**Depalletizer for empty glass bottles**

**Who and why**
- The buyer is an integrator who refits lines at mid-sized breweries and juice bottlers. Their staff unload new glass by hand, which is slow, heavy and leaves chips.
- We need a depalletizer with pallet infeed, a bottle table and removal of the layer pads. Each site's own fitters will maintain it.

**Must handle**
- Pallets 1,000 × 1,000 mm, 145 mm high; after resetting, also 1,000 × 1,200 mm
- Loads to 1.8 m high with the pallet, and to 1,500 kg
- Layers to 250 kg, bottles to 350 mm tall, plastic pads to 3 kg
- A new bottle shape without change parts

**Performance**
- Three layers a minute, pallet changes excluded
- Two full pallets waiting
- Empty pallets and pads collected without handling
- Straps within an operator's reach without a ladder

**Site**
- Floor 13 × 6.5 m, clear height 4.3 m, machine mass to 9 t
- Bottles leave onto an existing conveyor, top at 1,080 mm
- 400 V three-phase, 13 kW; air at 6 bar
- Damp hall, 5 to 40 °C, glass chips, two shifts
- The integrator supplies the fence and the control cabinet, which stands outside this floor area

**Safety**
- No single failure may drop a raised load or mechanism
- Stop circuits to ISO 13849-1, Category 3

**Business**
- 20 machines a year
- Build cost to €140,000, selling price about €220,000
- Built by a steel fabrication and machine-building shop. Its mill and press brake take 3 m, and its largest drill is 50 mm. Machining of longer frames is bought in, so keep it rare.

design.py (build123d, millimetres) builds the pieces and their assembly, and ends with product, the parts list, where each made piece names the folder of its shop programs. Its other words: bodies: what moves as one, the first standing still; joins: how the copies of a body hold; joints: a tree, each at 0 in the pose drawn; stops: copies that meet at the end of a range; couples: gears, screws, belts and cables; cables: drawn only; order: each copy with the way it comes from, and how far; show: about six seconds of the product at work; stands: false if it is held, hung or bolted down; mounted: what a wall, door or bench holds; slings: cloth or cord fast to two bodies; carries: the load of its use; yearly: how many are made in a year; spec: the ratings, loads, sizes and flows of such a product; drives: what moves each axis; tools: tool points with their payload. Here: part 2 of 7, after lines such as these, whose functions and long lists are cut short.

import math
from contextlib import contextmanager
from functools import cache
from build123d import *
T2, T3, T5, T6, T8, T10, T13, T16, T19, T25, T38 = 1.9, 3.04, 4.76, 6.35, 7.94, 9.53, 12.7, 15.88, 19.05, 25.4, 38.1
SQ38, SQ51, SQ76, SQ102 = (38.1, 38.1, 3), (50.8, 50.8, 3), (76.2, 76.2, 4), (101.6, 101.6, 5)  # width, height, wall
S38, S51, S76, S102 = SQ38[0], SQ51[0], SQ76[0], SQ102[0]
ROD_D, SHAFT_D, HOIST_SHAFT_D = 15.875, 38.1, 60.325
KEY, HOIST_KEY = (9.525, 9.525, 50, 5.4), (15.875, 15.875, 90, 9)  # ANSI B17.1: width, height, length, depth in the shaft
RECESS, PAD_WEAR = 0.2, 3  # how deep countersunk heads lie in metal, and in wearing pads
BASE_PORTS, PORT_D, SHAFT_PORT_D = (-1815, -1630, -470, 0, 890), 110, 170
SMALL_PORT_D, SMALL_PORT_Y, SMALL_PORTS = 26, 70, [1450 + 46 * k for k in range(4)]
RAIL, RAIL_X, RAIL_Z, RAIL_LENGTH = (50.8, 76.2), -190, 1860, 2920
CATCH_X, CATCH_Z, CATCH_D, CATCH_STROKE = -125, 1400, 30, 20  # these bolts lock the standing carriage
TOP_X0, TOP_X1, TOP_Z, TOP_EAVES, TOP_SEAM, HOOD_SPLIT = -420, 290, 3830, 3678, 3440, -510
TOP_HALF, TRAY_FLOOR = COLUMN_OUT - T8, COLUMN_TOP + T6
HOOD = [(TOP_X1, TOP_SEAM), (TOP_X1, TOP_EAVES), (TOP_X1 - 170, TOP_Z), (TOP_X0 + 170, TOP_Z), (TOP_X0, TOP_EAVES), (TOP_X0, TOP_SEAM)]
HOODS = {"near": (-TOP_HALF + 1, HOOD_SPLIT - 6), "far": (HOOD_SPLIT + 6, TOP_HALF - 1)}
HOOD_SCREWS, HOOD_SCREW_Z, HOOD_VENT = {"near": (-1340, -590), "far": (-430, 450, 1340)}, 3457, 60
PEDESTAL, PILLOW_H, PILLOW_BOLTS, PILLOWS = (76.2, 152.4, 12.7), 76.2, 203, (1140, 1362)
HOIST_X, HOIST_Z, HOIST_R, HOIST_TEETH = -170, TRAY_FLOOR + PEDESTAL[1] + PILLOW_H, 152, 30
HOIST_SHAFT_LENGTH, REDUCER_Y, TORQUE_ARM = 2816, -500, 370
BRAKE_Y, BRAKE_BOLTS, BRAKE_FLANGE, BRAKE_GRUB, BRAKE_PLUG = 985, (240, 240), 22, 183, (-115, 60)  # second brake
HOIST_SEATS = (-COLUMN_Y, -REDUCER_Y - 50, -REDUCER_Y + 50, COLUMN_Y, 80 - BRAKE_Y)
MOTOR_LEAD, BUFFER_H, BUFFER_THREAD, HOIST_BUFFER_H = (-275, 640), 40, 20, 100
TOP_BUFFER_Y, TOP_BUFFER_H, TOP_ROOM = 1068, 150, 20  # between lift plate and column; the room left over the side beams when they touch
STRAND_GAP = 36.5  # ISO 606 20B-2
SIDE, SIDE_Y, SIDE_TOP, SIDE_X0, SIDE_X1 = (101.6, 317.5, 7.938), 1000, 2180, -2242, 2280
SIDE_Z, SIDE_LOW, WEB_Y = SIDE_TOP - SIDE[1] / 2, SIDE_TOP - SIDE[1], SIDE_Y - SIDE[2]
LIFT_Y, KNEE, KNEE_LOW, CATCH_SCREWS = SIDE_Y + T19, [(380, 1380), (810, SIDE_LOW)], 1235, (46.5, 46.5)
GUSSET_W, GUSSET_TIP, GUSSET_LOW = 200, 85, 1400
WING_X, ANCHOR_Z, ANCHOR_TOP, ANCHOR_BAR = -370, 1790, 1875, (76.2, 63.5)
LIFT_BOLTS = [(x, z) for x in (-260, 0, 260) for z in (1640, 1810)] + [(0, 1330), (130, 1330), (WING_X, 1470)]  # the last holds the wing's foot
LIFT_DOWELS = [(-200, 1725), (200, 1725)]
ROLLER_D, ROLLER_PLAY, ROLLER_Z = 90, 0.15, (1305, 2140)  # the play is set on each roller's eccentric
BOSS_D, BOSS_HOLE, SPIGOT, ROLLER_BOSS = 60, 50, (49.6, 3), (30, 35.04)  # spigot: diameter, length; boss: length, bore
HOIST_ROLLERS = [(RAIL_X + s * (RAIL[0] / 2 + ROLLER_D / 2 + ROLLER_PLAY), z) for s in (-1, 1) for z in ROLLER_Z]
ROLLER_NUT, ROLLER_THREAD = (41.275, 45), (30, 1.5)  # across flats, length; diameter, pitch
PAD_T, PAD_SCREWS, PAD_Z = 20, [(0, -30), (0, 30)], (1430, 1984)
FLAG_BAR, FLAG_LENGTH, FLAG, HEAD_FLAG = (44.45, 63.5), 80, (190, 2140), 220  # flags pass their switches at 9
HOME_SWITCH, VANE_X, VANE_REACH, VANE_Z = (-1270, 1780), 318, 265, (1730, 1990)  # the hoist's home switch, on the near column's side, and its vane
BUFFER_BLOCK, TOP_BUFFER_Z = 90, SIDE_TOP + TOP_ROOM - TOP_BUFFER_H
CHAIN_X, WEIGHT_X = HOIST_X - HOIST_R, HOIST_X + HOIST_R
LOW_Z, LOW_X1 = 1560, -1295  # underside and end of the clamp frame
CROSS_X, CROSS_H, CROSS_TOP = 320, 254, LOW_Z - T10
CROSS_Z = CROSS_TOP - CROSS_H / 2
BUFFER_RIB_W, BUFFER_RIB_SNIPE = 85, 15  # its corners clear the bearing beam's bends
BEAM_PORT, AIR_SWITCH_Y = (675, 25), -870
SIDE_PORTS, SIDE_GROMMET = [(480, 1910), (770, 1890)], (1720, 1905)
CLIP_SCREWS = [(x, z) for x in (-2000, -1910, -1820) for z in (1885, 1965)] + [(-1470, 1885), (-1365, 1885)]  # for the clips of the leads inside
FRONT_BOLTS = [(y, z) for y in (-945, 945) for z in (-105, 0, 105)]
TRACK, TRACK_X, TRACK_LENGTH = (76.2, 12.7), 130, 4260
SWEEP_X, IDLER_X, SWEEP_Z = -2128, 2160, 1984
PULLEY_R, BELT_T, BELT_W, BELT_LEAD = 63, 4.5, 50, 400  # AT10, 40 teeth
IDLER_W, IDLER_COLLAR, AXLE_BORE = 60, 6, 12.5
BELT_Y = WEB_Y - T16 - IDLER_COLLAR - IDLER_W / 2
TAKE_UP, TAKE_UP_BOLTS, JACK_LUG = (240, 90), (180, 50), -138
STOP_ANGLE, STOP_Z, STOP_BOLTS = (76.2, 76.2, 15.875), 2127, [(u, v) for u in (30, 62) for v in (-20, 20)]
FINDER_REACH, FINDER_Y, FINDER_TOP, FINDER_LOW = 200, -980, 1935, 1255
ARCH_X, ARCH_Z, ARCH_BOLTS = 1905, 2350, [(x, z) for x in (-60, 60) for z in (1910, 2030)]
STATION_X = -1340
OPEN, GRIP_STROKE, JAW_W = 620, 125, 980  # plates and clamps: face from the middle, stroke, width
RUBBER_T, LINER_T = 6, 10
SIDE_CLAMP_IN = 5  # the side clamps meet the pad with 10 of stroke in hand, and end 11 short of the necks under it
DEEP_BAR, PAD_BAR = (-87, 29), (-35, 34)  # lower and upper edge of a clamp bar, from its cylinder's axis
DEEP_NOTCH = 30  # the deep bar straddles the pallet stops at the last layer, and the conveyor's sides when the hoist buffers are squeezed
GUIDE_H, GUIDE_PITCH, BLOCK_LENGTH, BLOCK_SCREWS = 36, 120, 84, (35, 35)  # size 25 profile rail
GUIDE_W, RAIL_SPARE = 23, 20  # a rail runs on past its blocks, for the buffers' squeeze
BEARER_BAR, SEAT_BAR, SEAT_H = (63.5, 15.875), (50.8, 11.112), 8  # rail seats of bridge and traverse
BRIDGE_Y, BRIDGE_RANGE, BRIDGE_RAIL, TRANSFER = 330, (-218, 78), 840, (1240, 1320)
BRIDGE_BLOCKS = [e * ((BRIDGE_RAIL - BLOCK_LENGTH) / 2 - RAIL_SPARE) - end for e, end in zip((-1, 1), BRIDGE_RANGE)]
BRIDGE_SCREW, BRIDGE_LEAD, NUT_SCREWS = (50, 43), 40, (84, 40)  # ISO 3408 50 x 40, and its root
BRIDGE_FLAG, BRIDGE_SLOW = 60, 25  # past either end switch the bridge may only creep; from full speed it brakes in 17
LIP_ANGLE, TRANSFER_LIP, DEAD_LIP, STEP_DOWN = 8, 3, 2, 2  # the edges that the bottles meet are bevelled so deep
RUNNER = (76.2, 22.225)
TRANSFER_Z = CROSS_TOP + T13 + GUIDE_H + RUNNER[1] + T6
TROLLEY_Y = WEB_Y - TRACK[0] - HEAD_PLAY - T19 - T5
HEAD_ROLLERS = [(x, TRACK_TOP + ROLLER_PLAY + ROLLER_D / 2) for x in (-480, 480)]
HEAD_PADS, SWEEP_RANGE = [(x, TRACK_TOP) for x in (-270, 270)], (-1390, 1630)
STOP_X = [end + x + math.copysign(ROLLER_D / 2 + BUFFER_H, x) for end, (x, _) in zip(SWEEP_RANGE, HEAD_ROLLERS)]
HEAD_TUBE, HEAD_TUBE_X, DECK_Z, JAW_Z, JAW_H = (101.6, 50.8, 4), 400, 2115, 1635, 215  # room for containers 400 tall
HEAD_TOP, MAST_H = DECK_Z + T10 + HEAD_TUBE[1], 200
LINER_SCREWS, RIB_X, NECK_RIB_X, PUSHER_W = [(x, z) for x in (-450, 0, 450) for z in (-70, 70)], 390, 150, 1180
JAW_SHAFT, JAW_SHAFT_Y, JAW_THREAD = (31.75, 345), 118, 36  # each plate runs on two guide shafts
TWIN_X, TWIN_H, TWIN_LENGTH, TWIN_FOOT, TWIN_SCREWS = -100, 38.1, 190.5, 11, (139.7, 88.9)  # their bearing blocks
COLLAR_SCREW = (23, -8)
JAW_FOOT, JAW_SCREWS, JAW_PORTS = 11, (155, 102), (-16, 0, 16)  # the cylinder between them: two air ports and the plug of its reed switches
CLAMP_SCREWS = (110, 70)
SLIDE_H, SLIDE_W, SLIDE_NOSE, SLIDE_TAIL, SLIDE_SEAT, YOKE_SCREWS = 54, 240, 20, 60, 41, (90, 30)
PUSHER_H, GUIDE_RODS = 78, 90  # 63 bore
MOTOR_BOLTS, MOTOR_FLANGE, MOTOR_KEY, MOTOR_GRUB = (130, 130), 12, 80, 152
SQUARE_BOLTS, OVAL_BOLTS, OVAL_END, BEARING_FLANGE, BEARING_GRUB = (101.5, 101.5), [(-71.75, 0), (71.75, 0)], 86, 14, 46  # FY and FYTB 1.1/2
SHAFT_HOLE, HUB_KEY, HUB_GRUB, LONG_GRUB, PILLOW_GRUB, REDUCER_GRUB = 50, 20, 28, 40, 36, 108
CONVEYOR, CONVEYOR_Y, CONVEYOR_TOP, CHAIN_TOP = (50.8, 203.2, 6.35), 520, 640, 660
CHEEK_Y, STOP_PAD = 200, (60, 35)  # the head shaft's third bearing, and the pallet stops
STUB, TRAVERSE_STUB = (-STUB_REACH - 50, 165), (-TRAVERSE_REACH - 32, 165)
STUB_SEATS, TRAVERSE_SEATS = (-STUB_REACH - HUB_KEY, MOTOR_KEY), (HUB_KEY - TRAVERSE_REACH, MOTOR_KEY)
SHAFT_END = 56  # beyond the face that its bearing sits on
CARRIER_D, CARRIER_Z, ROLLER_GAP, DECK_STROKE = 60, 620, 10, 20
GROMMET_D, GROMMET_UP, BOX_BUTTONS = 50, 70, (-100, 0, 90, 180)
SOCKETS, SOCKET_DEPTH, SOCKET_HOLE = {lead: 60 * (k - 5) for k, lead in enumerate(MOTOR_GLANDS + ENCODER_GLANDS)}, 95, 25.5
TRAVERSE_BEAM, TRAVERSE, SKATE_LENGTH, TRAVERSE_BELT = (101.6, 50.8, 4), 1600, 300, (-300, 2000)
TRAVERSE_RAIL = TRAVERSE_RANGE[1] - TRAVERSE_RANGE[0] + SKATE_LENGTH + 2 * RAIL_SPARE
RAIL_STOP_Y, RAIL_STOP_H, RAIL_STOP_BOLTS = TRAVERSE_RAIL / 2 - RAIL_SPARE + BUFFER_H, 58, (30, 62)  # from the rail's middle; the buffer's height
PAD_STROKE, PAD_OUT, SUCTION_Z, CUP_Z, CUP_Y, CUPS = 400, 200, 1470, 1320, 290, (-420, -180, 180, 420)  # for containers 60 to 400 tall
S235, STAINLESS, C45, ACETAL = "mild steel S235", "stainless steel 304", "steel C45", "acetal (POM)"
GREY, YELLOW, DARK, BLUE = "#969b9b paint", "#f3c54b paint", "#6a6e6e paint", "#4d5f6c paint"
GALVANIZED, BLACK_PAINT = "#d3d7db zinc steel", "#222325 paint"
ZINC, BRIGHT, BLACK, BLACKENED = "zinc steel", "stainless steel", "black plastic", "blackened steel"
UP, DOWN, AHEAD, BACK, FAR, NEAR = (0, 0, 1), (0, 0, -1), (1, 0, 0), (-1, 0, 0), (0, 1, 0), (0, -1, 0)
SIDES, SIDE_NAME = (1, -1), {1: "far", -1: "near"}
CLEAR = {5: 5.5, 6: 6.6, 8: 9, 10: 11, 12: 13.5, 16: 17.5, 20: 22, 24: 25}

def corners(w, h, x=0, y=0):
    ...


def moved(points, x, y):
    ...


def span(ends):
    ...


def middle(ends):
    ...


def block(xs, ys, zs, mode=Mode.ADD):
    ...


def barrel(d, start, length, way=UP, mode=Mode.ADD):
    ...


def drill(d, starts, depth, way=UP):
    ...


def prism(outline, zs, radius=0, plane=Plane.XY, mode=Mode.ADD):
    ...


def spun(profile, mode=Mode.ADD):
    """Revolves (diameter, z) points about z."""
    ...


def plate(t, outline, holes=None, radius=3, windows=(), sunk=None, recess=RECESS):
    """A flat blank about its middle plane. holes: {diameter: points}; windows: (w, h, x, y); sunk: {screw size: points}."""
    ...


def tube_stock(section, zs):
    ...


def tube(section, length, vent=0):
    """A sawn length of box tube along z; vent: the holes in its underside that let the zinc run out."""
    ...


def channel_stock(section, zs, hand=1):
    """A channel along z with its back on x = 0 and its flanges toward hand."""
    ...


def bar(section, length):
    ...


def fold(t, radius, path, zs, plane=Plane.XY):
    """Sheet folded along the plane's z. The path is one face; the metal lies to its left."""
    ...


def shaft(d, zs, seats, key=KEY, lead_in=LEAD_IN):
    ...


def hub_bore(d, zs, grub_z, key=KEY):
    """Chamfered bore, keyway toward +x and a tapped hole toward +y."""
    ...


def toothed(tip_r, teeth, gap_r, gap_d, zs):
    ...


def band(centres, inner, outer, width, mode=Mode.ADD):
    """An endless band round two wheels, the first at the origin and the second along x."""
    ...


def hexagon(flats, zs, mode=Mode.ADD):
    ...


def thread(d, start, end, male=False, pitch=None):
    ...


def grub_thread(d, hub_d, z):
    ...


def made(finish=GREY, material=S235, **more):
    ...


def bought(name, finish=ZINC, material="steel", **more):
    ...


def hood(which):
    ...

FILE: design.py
@made()
def make_near_hood():
    """Its roof is cut back at the joint, as a vent over the hoist motor."""
    end, (run, rise) = -span(HOODS["near"]) / 2, (abs(b - a) for a, b in zip(*HOOD[1:3]))
    cut = [(0, 40), (0.3 * rise, 40 - 0.3 * run)]  # square through each slope
    outline = [(TOP_X0, rise + 10), *moved(cut, TOP_X0, 0), *[(TOP_X1 - u, v) for u, v in cut[::-1]], (TOP_X1, rise + 10)]
    with BuildPart() as part:
        add(hood("near"))
        prism(moved(outline, 0, TOP_EAVES - TOP_SEAM), (end, end + HOOD_VENT), mode=Mode.SUBTRACT)
    return part.part


@made()
def make_far_hood():
    return hood("far")


@made()
def make_pedestal():
    with BuildPart() as part:
        tube_stock(PEDESTAL, (-145, 145))
        drill(CLEAR[20], [(0, PEDESTAL[1] / 2, s * PILLOW_BOLTS / 2) for s in SIDES], PEDESTAL[2], NEAR)
    return part.part


@made()
def make_torque_plate():
    return plate(T19, [(-35, TRAY_FLOOR - HOIST_Z), (35, TRAY_FLOOR - HOIST_Z), (35, 35), (-35, 35)], {16: [(0, 0)]})


PILLOW = "pillow block bearing UCPX12-38, sealed"


@bought(PILLOW, BLUE, "cast iron", grams=6100)
def make_pillow_block():
    with BuildPart() as part:
        block((-143, 143), (-PILLOW_H, -50), (-41, 41))
        barrel(150, (0, 0, -25), 50)
        barrel(10, (0, 70, 0), 18, FAR)
        drill(90.1, [(0, 0, -41)], 82)
        drill(CLEAR[20], [(s * PILLOW_BOLTS / 2, -PILLOW_H, 0) for s in SIDES], 30, FAR)
    return part.part


def sleeve(outer, zs, d, grub_z, key=None):
    with BuildPart() as part:
        barrel(outer, (0, 0, zs[0]), span(zs))
        hub_bore(d, zs, grub_z, key)
    return part.part


@bought(PILLOW, "steel", grams=1600, threads=grub_thread(HOIST_SHAFT_D, 90, PILLOW_GRUB))
def make_pillow_ring():
    return sleeve(90, (-25, 45), HOIST_SHAFT_D, PILLOW_GRUB)


@made("steel", C45)
def make_hoist_shaft():
    return shaft(HOIST_SHAFT_D, (-HOIST_SHAFT_LENGTH / 2, HOIST_SHAFT_LENGTH / 2), HOIST_SEATS, HOIST_KEY)


@bought("duplex sprocket 20B-2, 30 hardened teeth, finished bore", BLACKENED, threads=grub_thread(HOIST_SHAFT_D, 100, LONG_GRUB))
def make_hoist_sprocket():
    with BuildPart() as part:
        barrel(100, (0, 0, -45), 95)
        for s in SIDES:
            toothed(HOIST_R + 7, HOIST_TEETH, HOIST_R + 3, 25, (s * STRAND_GAP / 2 - 9, s * STRAND_GAP / 2 + 9))
        hub_bore(HOIST_SHAFT_D, (-45, 50), LONG_GRUB, HOIST_KEY)
    return part.part


HOIST_MOTOR = "servo motor 400 V 5.5 kW 3000 rpm with 43 N m brake, absolute encoder and parallel-shaft gearbox 60:1"


@bought(HOIST_MOTOR, BLUE, "cast iron", grams=92000)
def make_hoist_motor():
    with BuildPart() as part:
        with BuildSketch(Plane((100, 0, 0))):
            SlotCenterToCenter(200, 240)
        extrude(amount=95, both=True)
        fillet(part.edges().group_by(Axis.Z)[0] + part.edges().group_by(Axis.Z)[-1], 12)
        prism(corners(100, 60, TORQUE_ARM - 20), (-10, 10), 10)
        barrel(200, (200, 0, -95), 55, DOWN)  # adapter
        prism(corners(180, 180, 200), (-480, -150), 25)  # stator
        barrel(160, (200, 0, -480), 80, DOWN)  # brake
        barrel(90, (200, 0, -560), 45, DOWN)  # encoder
        barrel(36, (200, 85, -440), 45, FAR)  # power and brake socket
        barrel(26, (200, 40, -582), 45, FAR)  # encoder socket
        drill(90.1, [(0, 0, -95)], 190)
        drill(CLEAR[16], [(TORQUE_ARM, 0, -10)], 20)
    return part.part


@bought(HOIST_MOTOR, "steel", grams=6000, threads=grub_thread(HOIST_SHAFT_D, 90, REDUCER_GRUB))
def make_hoist_motor_hub():
    return sleeve(90, (-95, 120), HOIST_SHAFT_D, REDUCER_GRUB, HOIST_KEY)


# No single failure drops the carriage. Either chain bears nine times its laden weight, and with one broken the motor's brake holds 17 kN against 12.
SAFETY_BRAKE = "spring-applied shaft brake 1600 N m, 230 V 160 W, with rectifier and release switch"


@bought(SAFETY_BRAKE, BLACK_PAINT, grams=72000)
def make_safety_brake():
    with BuildPart() as part:
        spun([(90.1, 0), (380, 0), (380, BRAKE_FLANGE), (300, BRAKE_FLANGE), (300, 160), (280, 170), (90.1, 170)])
        barrel(18, (*BRAKE_PLUG, 170), 20)
        drill(CLEAR[12], [(x, y, 0) for x, y in corners(*BRAKE_BOLTS)], BRAKE_FLANGE)
    return part.part


@bought(SAFETY_BRAKE, "steel", grams=5000, threads=grub_thread(HOIST_SHAFT_D, 90, BRAKE_GRUB))
def make_safety_brake_hub():
    return sleeve(90, (5, 195), HOIST_SHAFT_D, BRAKE_GRUB, HOIST_KEY)


@made()
def make_brake_plate():
    half = [(190, TRAY_FLOOR - HOIST_Z), (150, 145), (38, 145), (38, -38)]
    return plate(T19, half + [(-x, z) for x, z in half[::-1]], {12: corners(*BRAKE_BOLTS)}, 6)


# ------------------------------------------------------------------------ drive parts that the axes share


def gearmotor(d, length, servo=False):
    """Right-angle gearbox with a hollow shaft along z, its flange on z = 0 and its motor along x."""
    with BuildPart() as part:
        prism(corners(160, 160), (0, MOTOR_FLANGE), 12)
        barrel(140, (0, 0, MOTOR_FLANGE), 128)
        block((0, 110), (-45, 45), (40, 132))
        if servo:
            prism(corners(d, d, 0, 86), (110, length - 50), 16, Plane.YZ)
            barrel(0.7 * d, (length - 50, 0, 86), 50, AHEAD)  # encoder
            for x in (length - 90, length - 25):
                barrel(26, (x, 0, 86), d / 2 + 25)  # sockets
        else:
            barrel(d - 20, (110, 0, 86), length - 190, AHEAD)
            with BuildSketch(Plane((120, 0, 86), FAR, AHEAD)):
                with PolarLocations(d / 2 - 9, 16):
                    Rectangle(14, 4)
            extrude(amount=length - 205)  # fins
            barrel(d, (length - 80, 0, 86), 80, AHEAD)  # fan cowl
            block((150, 240), (-40, 40), (86, 86 + d / 2 + 25))  # terminal box
        drill(58.1, [(0, 0, 0)], 140)
        drill(CLEAR[10], [(x, y, 0) for x, y in corners(*MOTOR_BOLTS)], MOTOR_FLANGE)
    return part.part


def motor_hub():
    return sleeve(58, (1, 165), SHAFT_D, MOTOR_GRUB, KEY)


HUB = {"grams": 1700, "threads": grub_thread(SHAFT_D, 58, MOTOR_GRUB)}
SWEEP_MOTOR = "servo motor 400 V 1.5 kW 3000 rpm with brake, absolute encoder and bevel gearbox 16:1"
BRIDGE_MOTOR = "brake motor 400 V 0.55 kW 1400 rpm with encoder and bevel gearbox 4:1"
TRAVERSE_MOTOR = "brake motor 400 V 0.55 kW 1400 rpm with encoder and bevel gearbox 10:1"
CONVEYOR_MOTOR = "motor 400 V 1.1 kW 1400 rpm with bevel gearbox 56:1"
TABLE_MOTOR = "motor 400 V 0.55 kW 1400 rpm with bevel gearbox 56:1"


@bought(SWEEP_MOTOR, BLUE, "aluminium", grams=19000)
def make_sweep_motor():
    return gearmotor(130, 400, servo=True)


@bought(SWEEP_MOTOR, "steel", **HUB)
def make_sweep_motor_hub():
    return motor_hub()


@bought(BRIDGE_MOTOR, BLUE, "aluminium", grams=18000)
def make_bridge_motor():
    return gearmotor(140, 440)


@bought(BRIDGE_MOTOR, "steel", **HUB)
def make_bridge_motor_hub():
    return motor_hub()


@bought(TRAVERSE_MOTOR, BLUE, "aluminium", grams=18000)
def make_traverse_motor():
    return gearmotor(140, 440)


@bought(TRAVERSE_MOTOR, "steel", **HUB)
def make_traverse_motor_hub():
    return motor_hub()


@bought(CONVEYOR_MOTOR, "#2f373e paint", "aluminium", grams=24000)
def make_conveyor_motor():
    return gearmotor(150, 400)


@bought(CONVEYOR_MOTOR, "steel", **HUB)
def make_conveyor_motor_hub():
    return motor_hub()


@bought(TABLE_MOTOR, "#2f373e paint", "aluminium", grams=20000)
def make_table_motor():
    return gearmotor(140, 380)


@bought(TABLE_MOTOR, "steel", **HUB)
def make_table_motor_hub():
    return motor_hub()


def bearing_housing(outline, radius, bolts):
    with BuildPart() as part:
        prism(outline, (0, BEARING_FLANGE), radius)
        spun([(0, 0), (102, 0), (102, 30), (90, 38.5), (0, 38.5)])
        drill(52.1, [(0, 0, 0)], 38.5)
        drill(14, [(x, y, 0) for x, y in bolts], BEARING_FLANGE)
    return part.part


RING = {"grams": 370, "threads": grub_thread(SHAFT_D, 52, BEARING_GRUB)}


@bought("flange bearing FY 1.1/2 TF, sealed", "#3d454f paint", "cast iron", grams=1550)
def make_square_bearing():
    return bearing_housing(corners(130, 130), 12, corners(*SQUARE_BOLTS))


@bought("flange bearing FY 1.1/2 TF, sealed", "steel", **RING)
def make_square_bearing_ring():
    return sleeve(52, (5, 54), SHAFT_D, BEARING_GRUB)


@bought("flange bearing FYTB 1.1/2 TF, sealed", DARK, "cast iron", grams=1300)
def make_oval_bearing():
    return bearing_housing([(-OVAL_END, -15), (0, -60), (OVAL_END, -15), (OVAL_END, 15), (0, 60), (-OVAL_END, 15)], 18, OVAL_BOLTS)


@bought("flange bearing FYTB 1.1/2 TF, sealed", "steel", **RING)
def make_oval_bearing_ring():
    return sleeve(52, (5, 54), SHAFT_D, BEARING_GRUB)


@bought("push-on end cover for a flange bearing 208", "#6a6e6e plastic", "TPE")
def make_bearing_cover():
    with BuildPart() as part:
        spun([(0, 59), (63, 59), (63, 44), (101, 37), (101, 20), (106, 20), (106, 39), (68, 46), (68, 61.5), (0, 61.5)])
    return part.part


@made(BLACKENED, C45)
def make_stub_shaft():
    return shaft(SHAFT_D, STUB, STUB_SEATS, lead_in=(1, 1))


@made(BLACKENED, C45)
def make_traverse_stub():
    return shaft(SHAFT_D, TRAVERSE_STUB, TRAVERSE_SEATS, lead_in=(1, 1))


@bought("flanged pulley AT10, 40 teeth, finished bore", "aluminium", "aluminium", threads=grub_thread(SHAFT_D, 64, LONG_GRUB))
def make_pulley():
    with BuildPart() as part:
        toothed(PULLEY_R, 40, PULLEY_R + 0.5, 6, (-26, 26))
        for s in SIDES:
            barrel(140, (0, 0, s * 26), 4, (0, 0, s))
        barrel(64, (0, 0, 30), 18)
        hub_bore(SHAFT_D, (-30, 48), LONG_GRUB)
    return part.part


IDLER_OUTSIDE = [(140, 30), (140, 26), (2 * PULLEY_R, 26), (2 * PULLEY_R, -26), (140, -26), (140, -30)]
IDLER_SEAT = [(53, 30), (51.96, 29.5), (51.96, 15), (46, 15)]  # 52 P7, bearing 6205
IDLER_AXLE = [(24, IDLER_COLLAR + IDLER_W), (25, IDLER_COLLAR + IDLER_W - 0.5), (25, IDLER_COLLAR), (31, IDLER_COLLAR), (31, 0)]


@made("aluminium", "aluminium 6061-T6")
def make_idler():
    with BuildPart() as part:
        spun(IDLER_OUTSIDE + [(d, -z) for d, z in IDLER_SEAT] + IDLER_SEAT[::-1])
    return part.part


@made(BLACKENED, C45)
def make_idler_axle():
    with BuildPart() as part:
        spun(IDLER_AXLE + [(AXLE_BORE, 0), (AXLE_BORE, IDLER_AXLE[0][1])])
    return part.part


@made(ZINC)
def make_axle_washer():
    with BuildPart() as part:
        Cylinder(31 / 2, T2)
        Hole(13 / 2)
    return part.part


@bought("BEARING 6205", "steel")
def make_idler_inner_ring():
    with BuildPart() as part:
        spun([(25, 0), (33.6, 0), (33.6, 15), (25, 15)])
    return part.part


@bought("BEARING 6205", "steel")
def make_idler_outer_ring():
    with BuildPart() as part:
        spun([(33.7, 0), (52, 0), (52, 15), (33.7, 15)])
    return part.part


def toothed_belt(centres):
    """Drawn without its teeth"""
    with BuildPart() as part:
        band(centres, PULLEY_R, PULLEY_R + BELT_T, BELT_W)
    return part.part


@bought("toothed belt 50 AT10 x 8980, steel cord", "#3a3a3a rubber", "TPU", grams=2800)
def make_sweep_belt():
    return toothed_belt(IDLER_X - SWEEP_X)


@bought("toothed belt 50 AT10 x 5000, steel cord", "#3a3a3a rubber", "TPU", grams=1550)
def make_traverse_belt():
    return toothed_belt(span(TRAVERSE_BELT))


@made(YELLOW)
def make_belt_seat():
    return plate(T19, corners(160, 2 * (BELT_Y - TROLLEY_Y)), {8: corners(*CLAMP_SCREWS)})


@bought("belt clamp plate 50 AT10", "aluminium", "aluminium")
def make_belt_clamp():
    return plate(10, corners(160, 92), {CLEAR[8]: corners(*CLAMP_SCREWS)})


@bought("sealed track roller NUKRE 90 on an eccentric stud", "steel", grams=2000, threads=[thread(30, (0, 0, -31), (0, 0, -63), True, 1.5)])
def make_track_roller():
    with BuildPart() as part:
        spun([(0, -63), (30, -63), (30, -29), (35, -29), (35, 0), (47, 0), (47, 1), (ROLLER_D - 4, 1), (ROLLER_D, 3), (ROLLER_D, 34), (ROLLER_D - 4, 36), (47, 36), (47, 37), (0, 37)])
        for zs in ((-63, -53), (27, 37)):
            hexagon(14, zs, Mode.SUBTRACT)
    return part.part


@made(BLACKENED, C45, threads=[thread(ROLLER_THREAD[0], (0, 0, 0), (0, 0, ROLLER_NUT[1]), pitch=ROLLER_THREAD[1])])
def make_roller_nut():
    """It stands 16 or more out of its hole for a 1 5/8 inch spanner, while a key through its bore holds the eccentric."""
    with BuildPart() as part:
        hexagon(ROLLER_NUT[0], (0, ROLLER_NUT[1]))
        Hole(ROLLER_THREAD[0] / 2)
    return part.part


def boss_outside(length):
    return [(SPIGOT[0], -SPIGOT[1]), (SPIGOT[0], 0), (BOSS_D, 0), (BOSS_D, length - 1), (BOSS_D - 2, length)]


def boss(length, bore):
    """It is welded on a plate, which locates its spigot."""
    with BuildPart() as part:
        spun(boss_outside(length) + [(bore + 2, length), (bore, length - 1), (bore, 1 - SPIGOT[1]), (bore + 2, -SPIGOT[1])])
    return part.part


@made(YELLOW)
def make_roller_boss():
    return boss(*ROLLER_BOSS)


@made("white plastic", ACETAL)
def make_slide_pad():
    return plate(T19, corners(50, 110), sunk={8: PAD_SCREWS}, recess=PAD_WEAR)


@made("white plastic", ACETAL)
def make_hoist_pad():
    """It is screwed from inside the carriage, so that it and its packer come out sideways with the portal standing"""
    return plate(PAD_T, corners(50, 110), {8: PAD_SCREWS})


@made(ZINC)
def make_pad_packer():
    """Its thickness is chosen at assembly, to leave a hoist pad 0.5 of play and a slide pad 1"""
    return plate(T5, corners(50, 110), {CLEAR[8]: PAD_SCREWS})


def guide_section(xs, play=0.0, mode=Mode.ADD):
    flank = GUIDE_W / 2 + play
    half = [(flank, 0), (flank, 12 + play), (flank - 3, 14), (flank - 3, 16), (flank, 18 - play), (flank, 22 + play)]
    prism(half + [(-y, z) for y, z in half[::-1]], xs, plane=Plane.YZ, mode=mode)


def guide_screws(length):
    count = math.ceil(length / GUIDE_PITCH)
    return [(GUIDE_PITCH * (k - (count - 1) / 2), 0) for k in range(count)]


def rail_seat(section, height, rail):
    """A bar whose seat, datum shoulder and holes are cut after it is welded on, in one set-up with its twin."""
    w, h, half = section[0] / 2, section[1] / 2, rail / 2 + BUFFER_H - RAIL_SPARE
    with BuildPart() as part:
        Box(*section, 2 * half)
        block((-w, GUIDE_W / 2), (height - h, h), (-half, half), Mode.SUBTRACT)
        drill(6, [(0, -h, z) for z, _ in guide_screws(rail)], height, FAR)
    return part.part


@made()
def make_rail_stop():
    """It carries a buffer of the pad traverse, and is screwed on once the blocks are on their rail."""
    w, h, t = STOP_ANGLE
    with BuildPart() as part:
        prism([(0, 0), (w, 0), (w, t), (t, t), (t, h), (0, h)], (-25, 25))
        drill(CLEAR[8], [(x, 0, 0) for x in RAIL_STOP_BOLTS], t, FAR)
        drill(10, [(0, RAIL_STOP_H, 0)], t, AHEAD)
    return part.part


def guide_rail(length):
    """Every second hole and screw is drawn"""
    with BuildPart() as part:
        guide_section((-length / 2, length / 2))
        with Locations(*[(x, y, 22) for x, y in guide_screws(length)]):
            CounterBoreHole(3.5, 5.5, 9)
    return part.part


@bought("profile rail size 25 x 840", "steel")
def make_bridge_rail():
    return guide_rail(BRIDGE_RAIL)


@bought("profile rail size 25 x 2140", "steel")
def make_traverse_rail():
    return guide_rail(TRAVERSE_RAIL)


@bought("ball guide block SNS 25 with double wipers", "steel", grams=510, threads=[thread(6, (x, y, GUIDE_H), (x, y, GUIDE_H - 9)) for x, y in corners(*BLOCK_SCREWS)])
def make_guide_block():
    with BuildPart() as part:
        block((-BLOCK_LENGTH / 2, BLOCK_LENGTH / 2), (-24, 24), (5.5, GUIDE_H))
        guide_section((-BLOCK_LENGTH, BLOCK_LENGTH), 0.03, Mode.SUBTRACT)
        drill(6, [(x, y, GUIDE_H) for x, y in corners(*BLOCK_SCREWS)], 9, DOWN)
    return part.part


def slide_screws(stroke):
    return corners(stroke + SLIDE_TAIL - 50, 90, -(stroke + SLIDE_TAIL) / 2)


def slide_ports(stroke):
    """Along the side of a guided cylinder: its front and rear flow control, and the plug of its reed switches."""
    return -15, 15 - stroke - SLIDE_TAIL, -(stroke + SLIDE_TAIL) / 2


def slide_body(stroke, h=SLIDE_H, ports=None):
    """A guided cylinder that lies on z = 0 and pushes along x from its front face."""
    length = stroke + SLIDE_TAIL
    with BuildPart() as part:
        prism(corners(SLIDE_W, h, 0, h / 2), (-length, 0), 4, Plane.YZ)
        for x in ports or slide_ports(stroke):
            barrel(14, (x, SLIDE_W / 2, h / 2), 22, FAR)
        for s in SIDES:
            block((-length, 0), (s * 15 - 2, s * 15 + 2), (h - 4, h), Mode.SUBTRACT)  # slots of the reed switches
        drill(25.06, [(0, s * GUIDE_RODS, h / 2) for s in SIDES], length, BACK)
        drill(PISTON_ROD[h] + 0.06, [(0, 0, h / 2)], length - 10, BACK)
        with Locations(*[(x, y, h) for x, y in slide_screws(stroke)]):
            CounterBoreHole(4.5, 7, h - SLIDE_SEAT)
    return part.part


def slide_yoke(stroke, h=SLIDE_H):
    length = stroke + SLIDE_TAIL
    with BuildPart() as part:
        prism(corners(SLIDE_W - 10, h - 4, 0, h / 2), (5, SLIDE_NOSE), 4, Plane.YZ)
        for s in SIDES:
            barrel(25, (5, s * GUIDE_RODS, h / 2), length + 3, BACK)
        barrel(PISTON_ROD[h], (5, 0, h / 2), length - 5, BACK)
        drill(8, [(5, y, z) for y, z in corners(*YOKE_SCREWS, 0, h / 2)], SLIDE_NOSE, AHEAD)
    return part.part


def yoke_threads(h=SLIDE_H):
    return [thread(8, (SLIDE_NOSE, y, z), (5, y, z)) for y, z in corners(*YOKE_SCREWS, 0, h / 2)]


PISTON_ROD = {SLIDE_H: 16, PUSHER_H: 20}
GRIP_CYLINDER = "guided air cylinder 40 x 125, 6 bar, with reed switches"
DECK_CYLINDER = "guided air cylinder 63 x 20, 6 bar, with reed switches and pilot check valves"
PUSHER_CYLINDER = "air cylinder 63 x 125, 6 bar, with feet, floating rod flange, reed switches and pilot check valves"
PAD_CYLINDER = "guided air cylinder 40 x 400, 6 bar, with reed switches and pilot check valves"


@bought(GRIP_CYLINDER, "aluminium", "aluminium", grams=4200)
def make_grip_cylinder():
    return slide_body(GRIP_STROKE)


@bought(GRIP_CYLINDER, "steel", grams=2600, threads=yoke_threads())
def make_grip_yoke():
    return slide_yoke(GRIP_STROKE)


def jaw_screws():
    return corners(*JAW_SCREWS, -(GRIP_STROKE + SLIDE_TAIL) / 2)


@bought(PUSHER_CYLINDER, "aluminium", "aluminium", grams=2100)
def make_pusher_cylinder():
    """A plain cylinder that lies on z = 0 and pushes along x from its front face; its ports are in its rear face."""
    length = GRIP_STROKE + SLIDE_TAIL
    with BuildPart() as part:
        prism(corners(PUSHER_H, PUSHER_H, 0, PUSHER_H / 2), (-length, 0), 6, Plane.YZ)
        for xs in ((-30, 0), (-length, 30 - length)):
            block(xs, (-62, 62), (0, JAW_FOOT))
        for y in JAW_PORTS:
            barrel(12, (-length, y, PUSHER_H / 2), 20, BACK)
        drill(PISTON_ROD[PUSHER_H] + 0.06, [(0, 0, PUSHER_H / 2)], length - 10, BACK)
        drill(CLEAR[8], [(x, y, 0) for x, y in jaw_screws()], JAW_FOOT)
    return part.part


@bought(PUSHER_CYLINDER, "steel", grams=1100, threads=yoke_threads(PUSHER_H))
def make_pusher_yoke():
    with BuildPart() as part:
        prism(corners(114, 50, 0, PUSHER_H / 2), (5, SLIDE_NOSE), 4, Plane.YZ)
        barrel(PISTON_ROD[PUSHER_H], (5, 0, PUSHER_H / 2), GRIP_STROKE + SLIDE_TAIL - 5, BACK)
        drill(8, [(5, y, z) for y, z in corners(*YOKE_SCREWS, 0, PUSHER_H / 2)], SLIDE_NOSE, AHEAD)
    return part.part


@bought("twin pillow block with two sealed linear ball bushings 1 1/4 inch, 5.5 kN each", "aluminium", "aluminium", grams=2300)
def make_twin_block():
    half = TWIN_LENGTH / 2
    with BuildPart() as part:
        block((-half, half), (-50.8, 50.8), (0, TWIN_FOOT))
        prism(corners(64, 68, 0, TWIN_H), (-half, half), 10, Plane.YZ)
        drill(JAW_SHAFT[0] + 0.06, [(-half, 0, TWIN_H)], TWIN_LENGTH, AHEAD)
        drill(CLEAR[5], [(x, y, 0) for x, y in corners(*TWIN_SCREWS)], TWIN_FOOT)
    return part.part


@bought("hardened and ground linear shaft 1 1/4 inch x 345, one end tapped M16", "steel", threads=[thread(16, (0, 0, 0), (0, 0, -JAW_THREAD))])
def make_jaw_shaft():
    with BuildPart() as part:
        add(shaft(JAW_SHAFT[0], (-JAW_SHAFT[1], 0), [], lead_in=(0.5, 0.5)))
        drill(16, [(0, 0, 0)], JAW_THREAD, DOWN)
    return part.part


@bought("slit shaft collar 1 1/4 inch, heavy", BLACKENED, threads=[thread(6, (COLLAR_SCREW[0], 0.8, T16 / 2), (COLLAR_SCREW[0], 14, T16 / 2))])
def make_stop_collar():
    with BuildPart() as part:
        barrel(60, (0, 0, 0), T16)
        Hole(JAW_SHAFT[0] / 2)
        block((0, 30), (-0.8, 0.8), (0, T16), Mode.SUBTRACT)
        for d, y, way in ((6, 0, FAR), (CLEAR[6], 0, NEAR), (11, COLLAR_SCREW[1], NEAR)):
            drill(d, [(COLLAR_SCREW[0], y, T16 / 2)], 30, way)
    return part.part


@bought(PAD_CYLINDER, "aluminium", "aluminium", grams=7500)
def make_pad_cylinder():
    """A guide housing, with the bare barrel and its rear port behind it."""
    with BuildPart() as part:
        add(slide_body(GRIP_STROKE, ports=slide_ports(GRIP_STROKE)[::2]))
        barrel(46, (-GRIP_STROKE - SLIDE_TAIL, 0, SLIDE_H / 2), PAD_STROKE - GRIP_STROKE, BACK)
        barrel(14, (slide_ports(PAD_STROKE)[1], 0, SLIDE_H / 2), SLIDE_H / 2 + 18, DOWN)
        drill(16.06, [(0, 0, SLIDE_H / 2)], PAD_STROKE + SLIDE_TAIL - 10, BACK)
    return part.part


@bought(PAD_CYLINDER, "steel", grams=5000, threads=yoke_threads())
def make_pad_yoke():
    return slide_yoke(PAD_STROKE)


@bought(DECK_CYLINDER, "aluminium", "aluminium", grams=2900)
def make_deck_cylinder():
    return slide_body(DECK_STROKE, PUSHER_H)


@bought(DECK_CYLINDER, "steel", grams=2700, threads=yoke_threads(PUSHER_H))
def make_deck_yoke():
    return slide_yoke(DECK_STROKE, PUSHER_H)


# ------------------------------------------------------------------------ carriage


def side_beam(s):
    """Its own z is the machine's X; the far one carries the sweep motor."""
    def web(d, points):
        drill(d, [(0, z - SIDE_Z, x) for x, z in points], SIDE[2], (-s, 0, 0))

    with BuildPart() as part:
        channel_stock(SIDE, (SIDE_X0, SIDE_X1), -s)
        web(SHAFT_HOLE, [(SWEEP_X, SWEEP_Z)])
        web(CLEAR[10 if s > 0 else 12], corners(*(MOTOR_BOLTS if s > 0 else SQUARE_BOLTS), SWEEP_X, SWEEP_Z))
        web(BOSS_HOLE, HOIST_ROLLERS[1::2])
        web(SMALL_PORT_D, SIDE_PORTS)
        web(GROMMET_D, [SIDE_GROMMET])
        if s < 0:
            web(6, CLIP_SCREWS)
        web(CLEAR[8], moved(PAD_SCREWS, RAIL_X, PAD_Z[1]))
        web(8, corners(*TAKE_UP_BOLTS, IDLER_X, SWEEP_Z) + moved(ARCH_BOLTS, ARCH_X, 0))
        web(CLEAR[8], [(x + math.copysign(u, x), STOP_Z + v) for x in STOP_X for u, v in STOP_BOLTS])
    return part.part


@made(YELLOW)
def make_near_side_beam():
    return side_beam(-1)


@made(YELLOW)
def make_far_side_beam():
    return side_beam(1)


@made("steel", "structural steel S355")
def make_head_track():
    """Its running faces are masked from the paint, and oiled."""
    return bar(TRACK, TRACK_LENGTH)


@made(YELLOW)
def make_knee():
    half = [(KNEE[0][0], KNEE_LOW), *KNEE]
    holes = {CLEAR[16]: LIFT_BOLTS, 16: LIFT_DOWELS, BOSS_HOLE: HOIST_ROLLERS[::2], CLEAR[8]: moved(PAD_SCREWS, RAIL_X, PAD_Z[0]),
             CATCH_D + 4: [(CATCH_X, CATCH_Z)], 6: corners(*CATCH_SCREWS, CATCH_X, CATCH_Z)}
    return plate(T13, moved(half + [(-x, z) for x, z in half[::-1]], 0, -SIDE_LOW), {d: moved(points, 0, -SIDE_LOW) for d, points in holes.items()})


@made(YELLOW)
def make_knee_rib():
    return plate(T10, corners(math.dist(*KNEE) - 30, 70))


@made(YELLOW)
def make_knee_gusset():
    """It takes the hoist chain's moment from the knee into the bearing beam, so that the head's tracks keep their gauge"""
    outline = [(0, GUSSET_LOW), (GUSSET_W, GUSSET_LOW), (GUSSET_W, CROSS_TOP), (GUSSET_TIP, SIDE_LOW), (0, SIDE_LOW)]
    return plate(T10, moved(outline, 0, -CROSS_TOP))


def cross_beam(opening, m, bolts):
    """A folded channel with its back on x = 0; the ball screw passes through its middle."""
    half = CROSS_H / 2
    with BuildPart() as part:
        fold(T8, 10, [(-100, -half), (0, -half), (0, half), (-100, half)], (T13 - SIDE_Y, SIDE_Y - T13))
        drill(opening, [(0, 0, 0)], T8, BACK)
        drill(CLEAR[m], [(0, y, z) for y, z in corners(*bolts)], T8, BACK)
    return part.part


@made(YELLOW)
def make_bearing_beam():
    """Its lower flange is notched for the nuts of the lower track rollers"""
    with BuildPart() as part:
        add(cross_beam(SHAFT_HOLE, 12, SQUARE_BOLTS))
        for s in SIDES:
            block((-100, -24), (-CROSS_H / 2, T8 - CROSS_H / 2), (s * (SIDE_Y - 60), s * SIDE_Y), Mode.SUBTRACT)
        drill(PORT_D, [(0, BEAM_PORT[1], BEAM_PORT[0])], T8, BACK)
    return part.part


@made(YELLOW)
def make_buffer_rib():
    """It backs the bearing beam's lower flange where that lands on a hoist buffer"""
    top = CROSS_H / 2 - T8
    half = [(BUFFER_RIB_W, top), (BUFFER_RIB_SNIPE, top), (0, top - BUFFER_RIB_SNIPE)]
    return plate(T10, half + [(x, -z) for x, z in half[::-1]])


@made(YELLOW)
def make_motor_beam():
    return cross_beam(114, 10, MOTOR_BOLTS)


BRIDGE_STOP_X = (span(BRIDGE_RANGE) + T13) / 2 + BUFFER_H


@made(YELLOW)
def make_buffer_post():
    with BuildPart() as part:
        block((-S51 / 2, S51 / 2), (-S51 / 2, S51 / 2), (BRIDGE_STOP_X + T8 - CROSS_X, 0))
        spun([(0, 0), (10, 0), (10, -BUFFER_THREAD), *moved([(8.5, 0), (8.5, -5), (0, -7.5)], 0, -BUFFER_THREAD)], Mode.SUBTRACT)
    return part.part


@made(YELLOW)
def make_front_tab():
    width = SIDE[0] - SIDE[2]
    return plate(T13, corners(width, SIDE[1] - 2 * SIDE[2]), {10: [(y - WEB_Y + width / 2, z) for y, z in FRONT_BOLTS if y > 0]})


@made(YELLOW)
def make_front_plate():
    return plate(T8, corners(2 * SIDE_Y, SIDE[1]), {CLEAR[10]: FRONT_BOLTS})


@made(YELLOW)
def make_clamp_hanger():
    return tube(SQ51, SIDE_LOW - LOW_Z - S51)


@made(YELLOW)
def make_clamp_side_tube():
    return tube(SQ51, LOW_X1 - SIDE_X0)


@made(YELLOW)
def make_clamp_front_tube():
    return tube(SQ51, 2 * (SIDE_Y - S51))


CLAMP_FRONT = OPEN + RUBBER_T + T8 + SLIDE_NOSE  # from the stack's middle to a clamp cylinder's front face


def clamp_shelf(reach, width, places=(0,)):
    return plate(T10, [(CLAMP_FRONT - reach, -width / 2), (0, -100), (0, 100), (CLAMP_FRONT - reach, width / 2)],
                 {8: [p for x in places for p in moved(slide_screws(GRIP_STROKE), x, 0)]})


@made(YELLOW)
def make_front_shelf():
    return clamp_shelf(STATION_X - SIDE_X0 - S51, 600)


@made(YELLOW)
def make_side_shelf():
    """Its second set of holes is for pallets 1,200 wide."""
    return clamp_shelf(SIDE_Y - S51 + SIDE_CLAMP_IN, 200, (0, -100))


@made(YELLOW)
def make_rear_shelf():
    return clamp_shelf(-STATION_X - CROSS_X + 85, 500)


def clamp_outline(edges):
    return corners(JAW_W, span(edges), 0, middle(edges))


def deep_outline():
    low, notch, side, reach = DEEP_BAR[0], DEEP_BAR[0] + DEEP_NOTCH, CONVEYOR_Y - CONVEYOR[0] - 4, STOP_PAD[0] / 2 + 6
    half = [(CHEEK_Y - reach, low), (CHEEK_Y - reach, notch), (CHEEK_Y + reach, notch), (CHEEK_Y + reach, low), (side, low), (side, notch), (JAW_W / 2, notch), (JAW_W / 2, DEEP_BAR[1])]
    return half + [(-y, z) for y, z in half[::-1]]


@made(YELLOW)
def make_clamp_bar():
    """It reaches down past the shoulders of the layer below, to the bottles' bodies."""
    return plate(T8, deep_outline(), sunk={8: corners(*YOKE_SCREWS)})


@made("black rubber", "rubber NBR")
def make_clamp_rubber():
    return plate(RUBBER_T, deep_outline(), {19: corners(*YOKE_SCREWS)})


@made(YELLOW)
def make_pad_bar():
    """Three of these hold the lower pad: the two at its sides grip it with 680 N. Pallets 800 long take a distance piece behind the rear one"""
    return plate(T8, clamp_outline(PAD_BAR), sunk={8: corners(*YOKE_SCREWS)})


@made("#d9a93a rubber", "rubber NR")
def make_pad_bar_rubber():
    return plate(RUBBER_T, clamp_outline(PAD_BAR), {19: corners(*YOKE_SCREWS)})


@made(YELLOW)
def make_lift_plate():
    outline = [(-400, 1230), (330, 1230), (330, SIDE_TOP + 5), (-400, SIDE_TOP + 5)]
    holes = {CLEAR[16]: LIFT_BOLTS, 16: LIFT_DOWELS, BOSS_HOLE: HOIST_ROLLERS + [(CATCH_X, CATCH_Z)], CLEAR[8]: [p for z in PAD_Z for p in moved(PAD_SCREWS, RAIL_X, z)]}
    return plate(T19, moved(outline, 0, -ANCHOR_Z), {d: moved(points, 0, -ANCHOR_Z) for d, points in holes.items()}, 20)


@made(YELLOW)
def make_wing():
    return plate(T19, [(0, -285), (45, -285), (305, -55), (305, 55), (45, 393), (0, 393)], radius=5)


@made(YELLOW)
def make_anchor_block():
    with BuildPart() as part:
        Box(*ANCHOR_BAR, 90)
        drill(CLEAR[24], [(CHAIN_X - WING_X - T19 / 2 - ANCHOR_BAR[0] / 2, -ANCHOR_BAR[1] / 2, 0)], ANCHOR_BAR[1], FAR)
    return part.part

@made(YELLOW)
def make_buffer_block():
    with BuildPart() as part:
        add(bar(ANCHOR_BAR, BUFFER_BLOCK))
        drill(12, [(0, -ANCHOR_BAR[1] / 2, TOP_BUFFER_Y - LIFT_Y - BUFFER_BLOCK / 2)], ANCHOR_BAR[1], FAR)
    return part.part


CATCH_BUSH, CATCH_LENGTH, CATCH_THREAD = (80, CATCH_D + 0.5), 100, 19  # bush: length, bore
CATCH_BOLT = [(CATCH_D - 6, CATCH_LENGTH), (CATCH_D, CATCH_LENGTH - 3), (CATCH_D, 1), (CATCH_D - 2, 0)]


@made(YELLOW)
def make_catch_bush():
    return boss(*CATCH_BUSH)


@made(BLACKENED, "alloy steel 42CrMo4")
def make_catch_bolt():
    with BuildPart() as part:
        spun([(0, CATCH_LENGTH), *CATCH_BOLT, (0, 0)])
        drill(10, [(0, 0, 0)], CATCH_THREAD)
        spun(moved([(0, 0), (8.5, 0), (8.5, 5), (0, 6.5)], 0, CATCH_THREAD), Mode.SUBTRACT)
    return part.part


CATCH_PORTS = (15, 50)  # air, and the plug of the reed switches
CATCH_CYLINDER = "compact air cylinder ISO 21287, 50 x 20, spring-extended, 6 bar, with reed switches and exhaust throttle"


@bought(CATCH_CYLINDER, "aluminium", "aluminium", grams=480)
def make_catch_cylinder():
    with BuildPart() as part:
        prism(corners(65.5, 65.5), (0, 70), 6)
        for z in CATCH_PORTS:
            barrel(14, (0, 31, z), 20, FAR)
        drill(16.06, [(0, 0, 0)], 55)
        drill(CLEAR[6], [(x, y, 0) for x, y in corners(*CATCH_SCREWS)], 70)
    return part.part


@bought(CATCH_CYLINDER, "steel", grams=130, threads=[thread(10, (0, 0, -12), (0, 0, -27), True)])
def make_catch_rod():
    with BuildPart() as part:
        spun([(0, -27), (10, -27), (10, -12), (16, -12), (16, 55), (0, 55)])
    return part.part


@made(YELLOW)
def make_sweep_stop():
    w, h, t = STOP_ANGLE
    with BuildPart() as part:
        prism([(0, 0), (w, 0), (w, t), (t, t), (t, h), (0, h)], (-35, 35))
        drill(8, [(x, 0, z) for x, z in STOP_BOLTS], t, FAR)
        drill(10, [(0, 52, 0)], t, AHEAD)
    return part.part


@made(YELLOW)
def make_arch_plate():
    outline = [(-115, 1875), (115, 1875), (115, SIDE_TOP + 40), (45, ARCH_Z + 40), (-45, ARCH_Z + 40), (-115, SIDE_TOP + 40)]
    return plate(T8, moved(outline, 0, -ARCH_Z), {CLEAR[8]: moved(ARCH_BOLTS, 0, -ARCH_Z)}, 15)


@made(YELLOW)
def make_arch_bar():
    return tube(SQ51, 2 * SIDE_Y)


SWEEP_SEATS = (-SIDE_Y - MOTOR_KEY, HUB_KEY - BELT_Y, HUB_KEY + BELT_Y)


@made("steel", C45)
def make_sweep_shaft():
    return shaft(SHAFT_D, (-SIDE_Y - 165, SIDE_Y + SHAFT_END), SWEEP_SEATS)


@made(ZINC)
def make_take_up_plate():
    with BuildPart() as part:
        add(plate(T16, corners(*TAKE_UP), {12: [(0, 0)]}, 8))
        with BuildSketch():
            with Locations(*corners(*TAKE_UP_BOLTS)):
                SlotOverall(28, 11.5)
        extrude(amount=T16, both=True, mode=Mode.SUBTRACT)
    return part.part


@made(YELLOW)
def make_jack_lug():
    """Its screw pushes the take-up plate along to tension the belt"""
    return plate(T13, corners(40, 20, 0, 10), {8: [(0, T16 / 2)]}, 1)


@made(folder="jack_lug")
def make_grey_jack_lug():
    return make_jack_lug()


@made(YELLOW)
def make_finder_bracket():
    return plate(T10, [(0, 0), (-FINDER_REACH, 0), (-FINDER_REACH, -250), (40 - FINDER_REACH, -250), (40 - FINDER_REACH, -45), (0, -45)], radius=1)


@made(YELLOW)
def make_switch_flag():
    return bar(FLAG_BAR, FLAG_LENGTH)


@made(YELLOW)
def make_home_vane():
    return plate(T10, [(0, 0), (0, span(VANE_Z)), (50 - VANE_REACH, span(VANE_Z)), (-VANE_REACH, span(VANE_Z) / 2), (-VANE_REACH, 0)])


# ------------------------------------------------------------------------ transfer plate


@made(YELLOW)
def make_rail_bearer():
    return rail_seat(BEARER_BAR, T13, BRIDGE_RAIL)


RUNNER_SCREWS = [p for x in BRIDGE_BLOCKS for p in corners(*BLOCK_SCREWS, x)]
SHEET_SCREWS = [(x, 0) for x in (-445, -300, 70, 445)]  # the sheet is screwed to its runners, so that it stays flat


def lip(edge, depth, way, across, plane):
    """Bevels the edge at (u, v) of the plane; the metal lies toward way, in u and v."""
    (u, v), slope = edge, math.tan(math.radians(LIP_ANGLE))
    prism([(u, v + way[1] * depth), (u, v - way[1]), (u + way[0] * (depth + 1) / slope, v - way[1])], (-across, across), plane=plane, mode=Mode.SUBTRACT)


def transfer_blank():
    return plate(T6, corners(*TRANSFER), radius=10, sunk={6: [p for s in SIDES for p in moved(RUNNER_SCREWS + SHEET_SCREWS, 0, s * BRIDGE_Y)]})


@made(BRIGHT, STAINLESS)
def make_transfer_plate():
    with BuildPart() as part:
        add(transfer_blank())
        lip((-TRANSFER[0] / 2, T6 / 2), TRANSFER_LIP, (1, -1), TRANSFER[1], Plane.XZ)
    return part.part


@made(BRIGHT, STAINLESS)
def make_transfer_runner():
    with BuildPart() as part:
        Box(*RUNNER, 940)
        drill(CLEAR[6], [(y, -RUNNER[1] / 2, x) for x, y in RUNNER_SCREWS], RUNNER[1], FAR)
        drill(6, [(y, -RUNNER[1] / 2, x) for x, y in SHEET_SCREWS], RUNNER[1], FAR)
    return part.part


@made(BRIGHT, STAINLESS)
def make_transfer_fork():
    top = TRANSFER_Z - T6 - CROSS_Z
    return plate(T13, [(-62, -35), (-28, -35), (-28, 29), (28, 29), (28, -35), (62, -35), (150, top), (-150, top)], {8: corners(*NUT_SCREWS)})


@made(BRIGHT, STAINLESS)
def make_bridge_flag():
    return plate(T16, corners(BRIDGE_FLAG, BRIDGE_FLAG))


BALL_SCREW = "ball screw 50 x 40 with flanged nut, ends turned to 38.1"


@bought(BALL_SCREW, "steel", grams=11000)
def make_bridge_screw():
    """Its shoulders bear on the flange bearing's ring and the gearbox's hub."""
    with BuildPart() as part:
        add(shaft(SHAFT_D, (-CROSS_X - SHAFT_END, CROSS_X + 165), [CROSS_X + MOTOR_KEY], lead_in=(1, 1)))
        barrel(BRIDGE_SCREW[1], (0, 0, -CROSS_X - 5), 2 * CROSS_X + 6)
        Cylinder(BRIDGE_SCREW[0] / 2, 2 * (CROSS_X - 30))
    return part.part


@bought(BALL_SCREW, "steel", grams=2200)
def make_bridge_nut():
    with BuildPart() as part:
        spun([(BRIDGE_SCREW[0] + 0.1, 0), (110, 0), (110, 12), (75, 12), (75, 100), (BRIDGE_SCREW[0] + 0.1, 100)])
        drill(CLEAR[8], [(x, y, 0) for x, y in corners(*NUT_SCREWS)], 12)
    return part.part


# ------------------------------------------------------------------------ sweep head


@made(YELLOW)
def make_trolley():
    half = [(130, 1885), (535, 2050), (535, 2178)]
    holes = {BOSS_HOLE: HEAD_ROLLERS, 8: [(x + v, z) for x, z in HEAD_PADS for _, v in PAD_SCREWS]}
    return plate(T19, moved(half + [(-x, z) for x, z in half[::-1]], 0, -DECK_Z), {d: moved(points, 0, -DECK_Z) for d, points in holes.items()}, 10,
                 [(300, 130, 0, 2000 - DECK_Z)])


@made(YELLOW)
def make_head_tube():
    return tube(HEAD_TUBE, 2 * (TROLLEY_Y - T19))


JAW_FRONT = OPEN + LINER_T - SLIDE_NOSE - GRIP_STROKE  # from the head's middle to a cylinder's front face
TWIN_HOLES = [p for s in SIDES for p in corners(*TWIN_SCREWS, TWIN_X, s * JAW_SHAFT_Y)]


@made(YELLOW)
def make_head_deck():
    def all_round(points):
        return [p for s in SIDES for x, y in points for p in ((s * (JAW_FRONT + x), y), (y, s * (JAW_FRONT + x)))]

    windows = [(200, 200, 0, 0)] + [(150, 240, x, y) for x, y in corners(530, 630)]
    return plate(T10, corners(2 * JAW_FRONT, 2 * JAW_FRONT), {8: all_round(jaw_screws()), 5: all_round(TWIN_HOLES)}, 30, windows)


YOKE_RISE, SHAFT_RISE = (DECK_Z - drop - JAW_Z - JAW_H / 2 for drop in (PUSHER_H / 2, TWIN_H))
NECK_TOP, JAW_BOLTS = SHAFT_RISE + 36, [(s * JAW_SHAFT_Y, SHAFT_RISE) for s in SIDES]


@made(YELLOW, "structural steel S355")
def make_pusher_plate():
    half = [(JAW_W / 2, -JAW_H / 2), (JAW_W / 2, JAW_H / 2), (220, JAW_H / 2), (NECK_RIB_X + 20, NECK_TOP)]
    return plate(T10, half + [(-x, z) for x, z in half[::-1]], {CLEAR[8]: corners(*YOKE_SCREWS, 0, YOKE_RISE), CLEAR[16]: JAW_BOLTS, 6: LINER_SCREWS}, 6)


@made(YELLOW)
def make_head_rib():
    return plate(T8, [(0, -JAW_H / 2 + 5), (15, -JAW_H / 2 + 5), (46, JAW_H / 2 - 5), (0, JAW_H / 2 - 5)], radius=1)


@made(YELLOW)
def make_neck_rib():
    return plate(T8, [(0, -JAW_H / 2 + 5), (15, -JAW_H / 2 + 5), (46, JAW_H / 2 - 5), (46, NECK_TOP - 5), (0, NECK_TOP - 5)], radius=1)


def liner(width):
    """It ends below the pad that lies on the layer."""
    return plate(LINER_T, corners(width, JAW_H - 20, 0, 10), radius=6, sunk={6: LINER_SCREWS})


@made("white plastic", ACETAL)
def make_head_liner():
    return liner(JAW_W)


@made("white plastic", ACETAL)
def make_pusher_liner():
    """It spans a layer 1,200 wide, and the side plates close between the two. A layer 800 long takes a distance piece behind the rear one"""
    return liner(PUSHER_W)


@made(YELLOW)
def make_deck_stiffener():
    """Two of these lie over the bearing blocks, between the head's tubes."""
    return tube(SQ51, 2 * HEAD_TUBE_X - HEAD_TUBE[0])


@made(YELLOW)
def make_head_mast():
    return plate(T10, [(-230, 0), (125, 0), (125, MAST_H), (-70, MAST_H)])


@made(YELLOW)
def make_mast_arm():
    return tube(SQ76, 130)


# ------------------------------------------------------------------------ boxes, sensors and cable chains


def box_shell(size, grommets=SIDES, sockets=()):
    """Back and sides; it opens toward +y and is long in z."""
    length, w, depth = size
    with BuildPart() as part:
        fold(T2, 2, [(-w / 2, depth), (-w / 2, 0), (w / 2, 0), (w / 2, depth)], (-length / 2, length / 2))
        for s in grommets:
            drill(GROMMET_D, [(s * w / 2, depth / 2, GROMMET_UP - length / 2)], T2, (-s, 0, 0))
        for z in sockets:
            drill(SOCKET_HOLE, [(w / 2, SOCKET_DEPTH, z)], T2, BACK)
    return part.part


def lid_screws(size):
    return [(s * (size[1] / 2 - 35), size[2] - 20) for s in SIDES]


def box_end(size, holes=None):
    _, w, depth = size
    return plate(T6, corners(w - 2 * T2, depth - T2, 0, (depth + T2) / 2), {5: lid_screws(size), **(holes or {})})
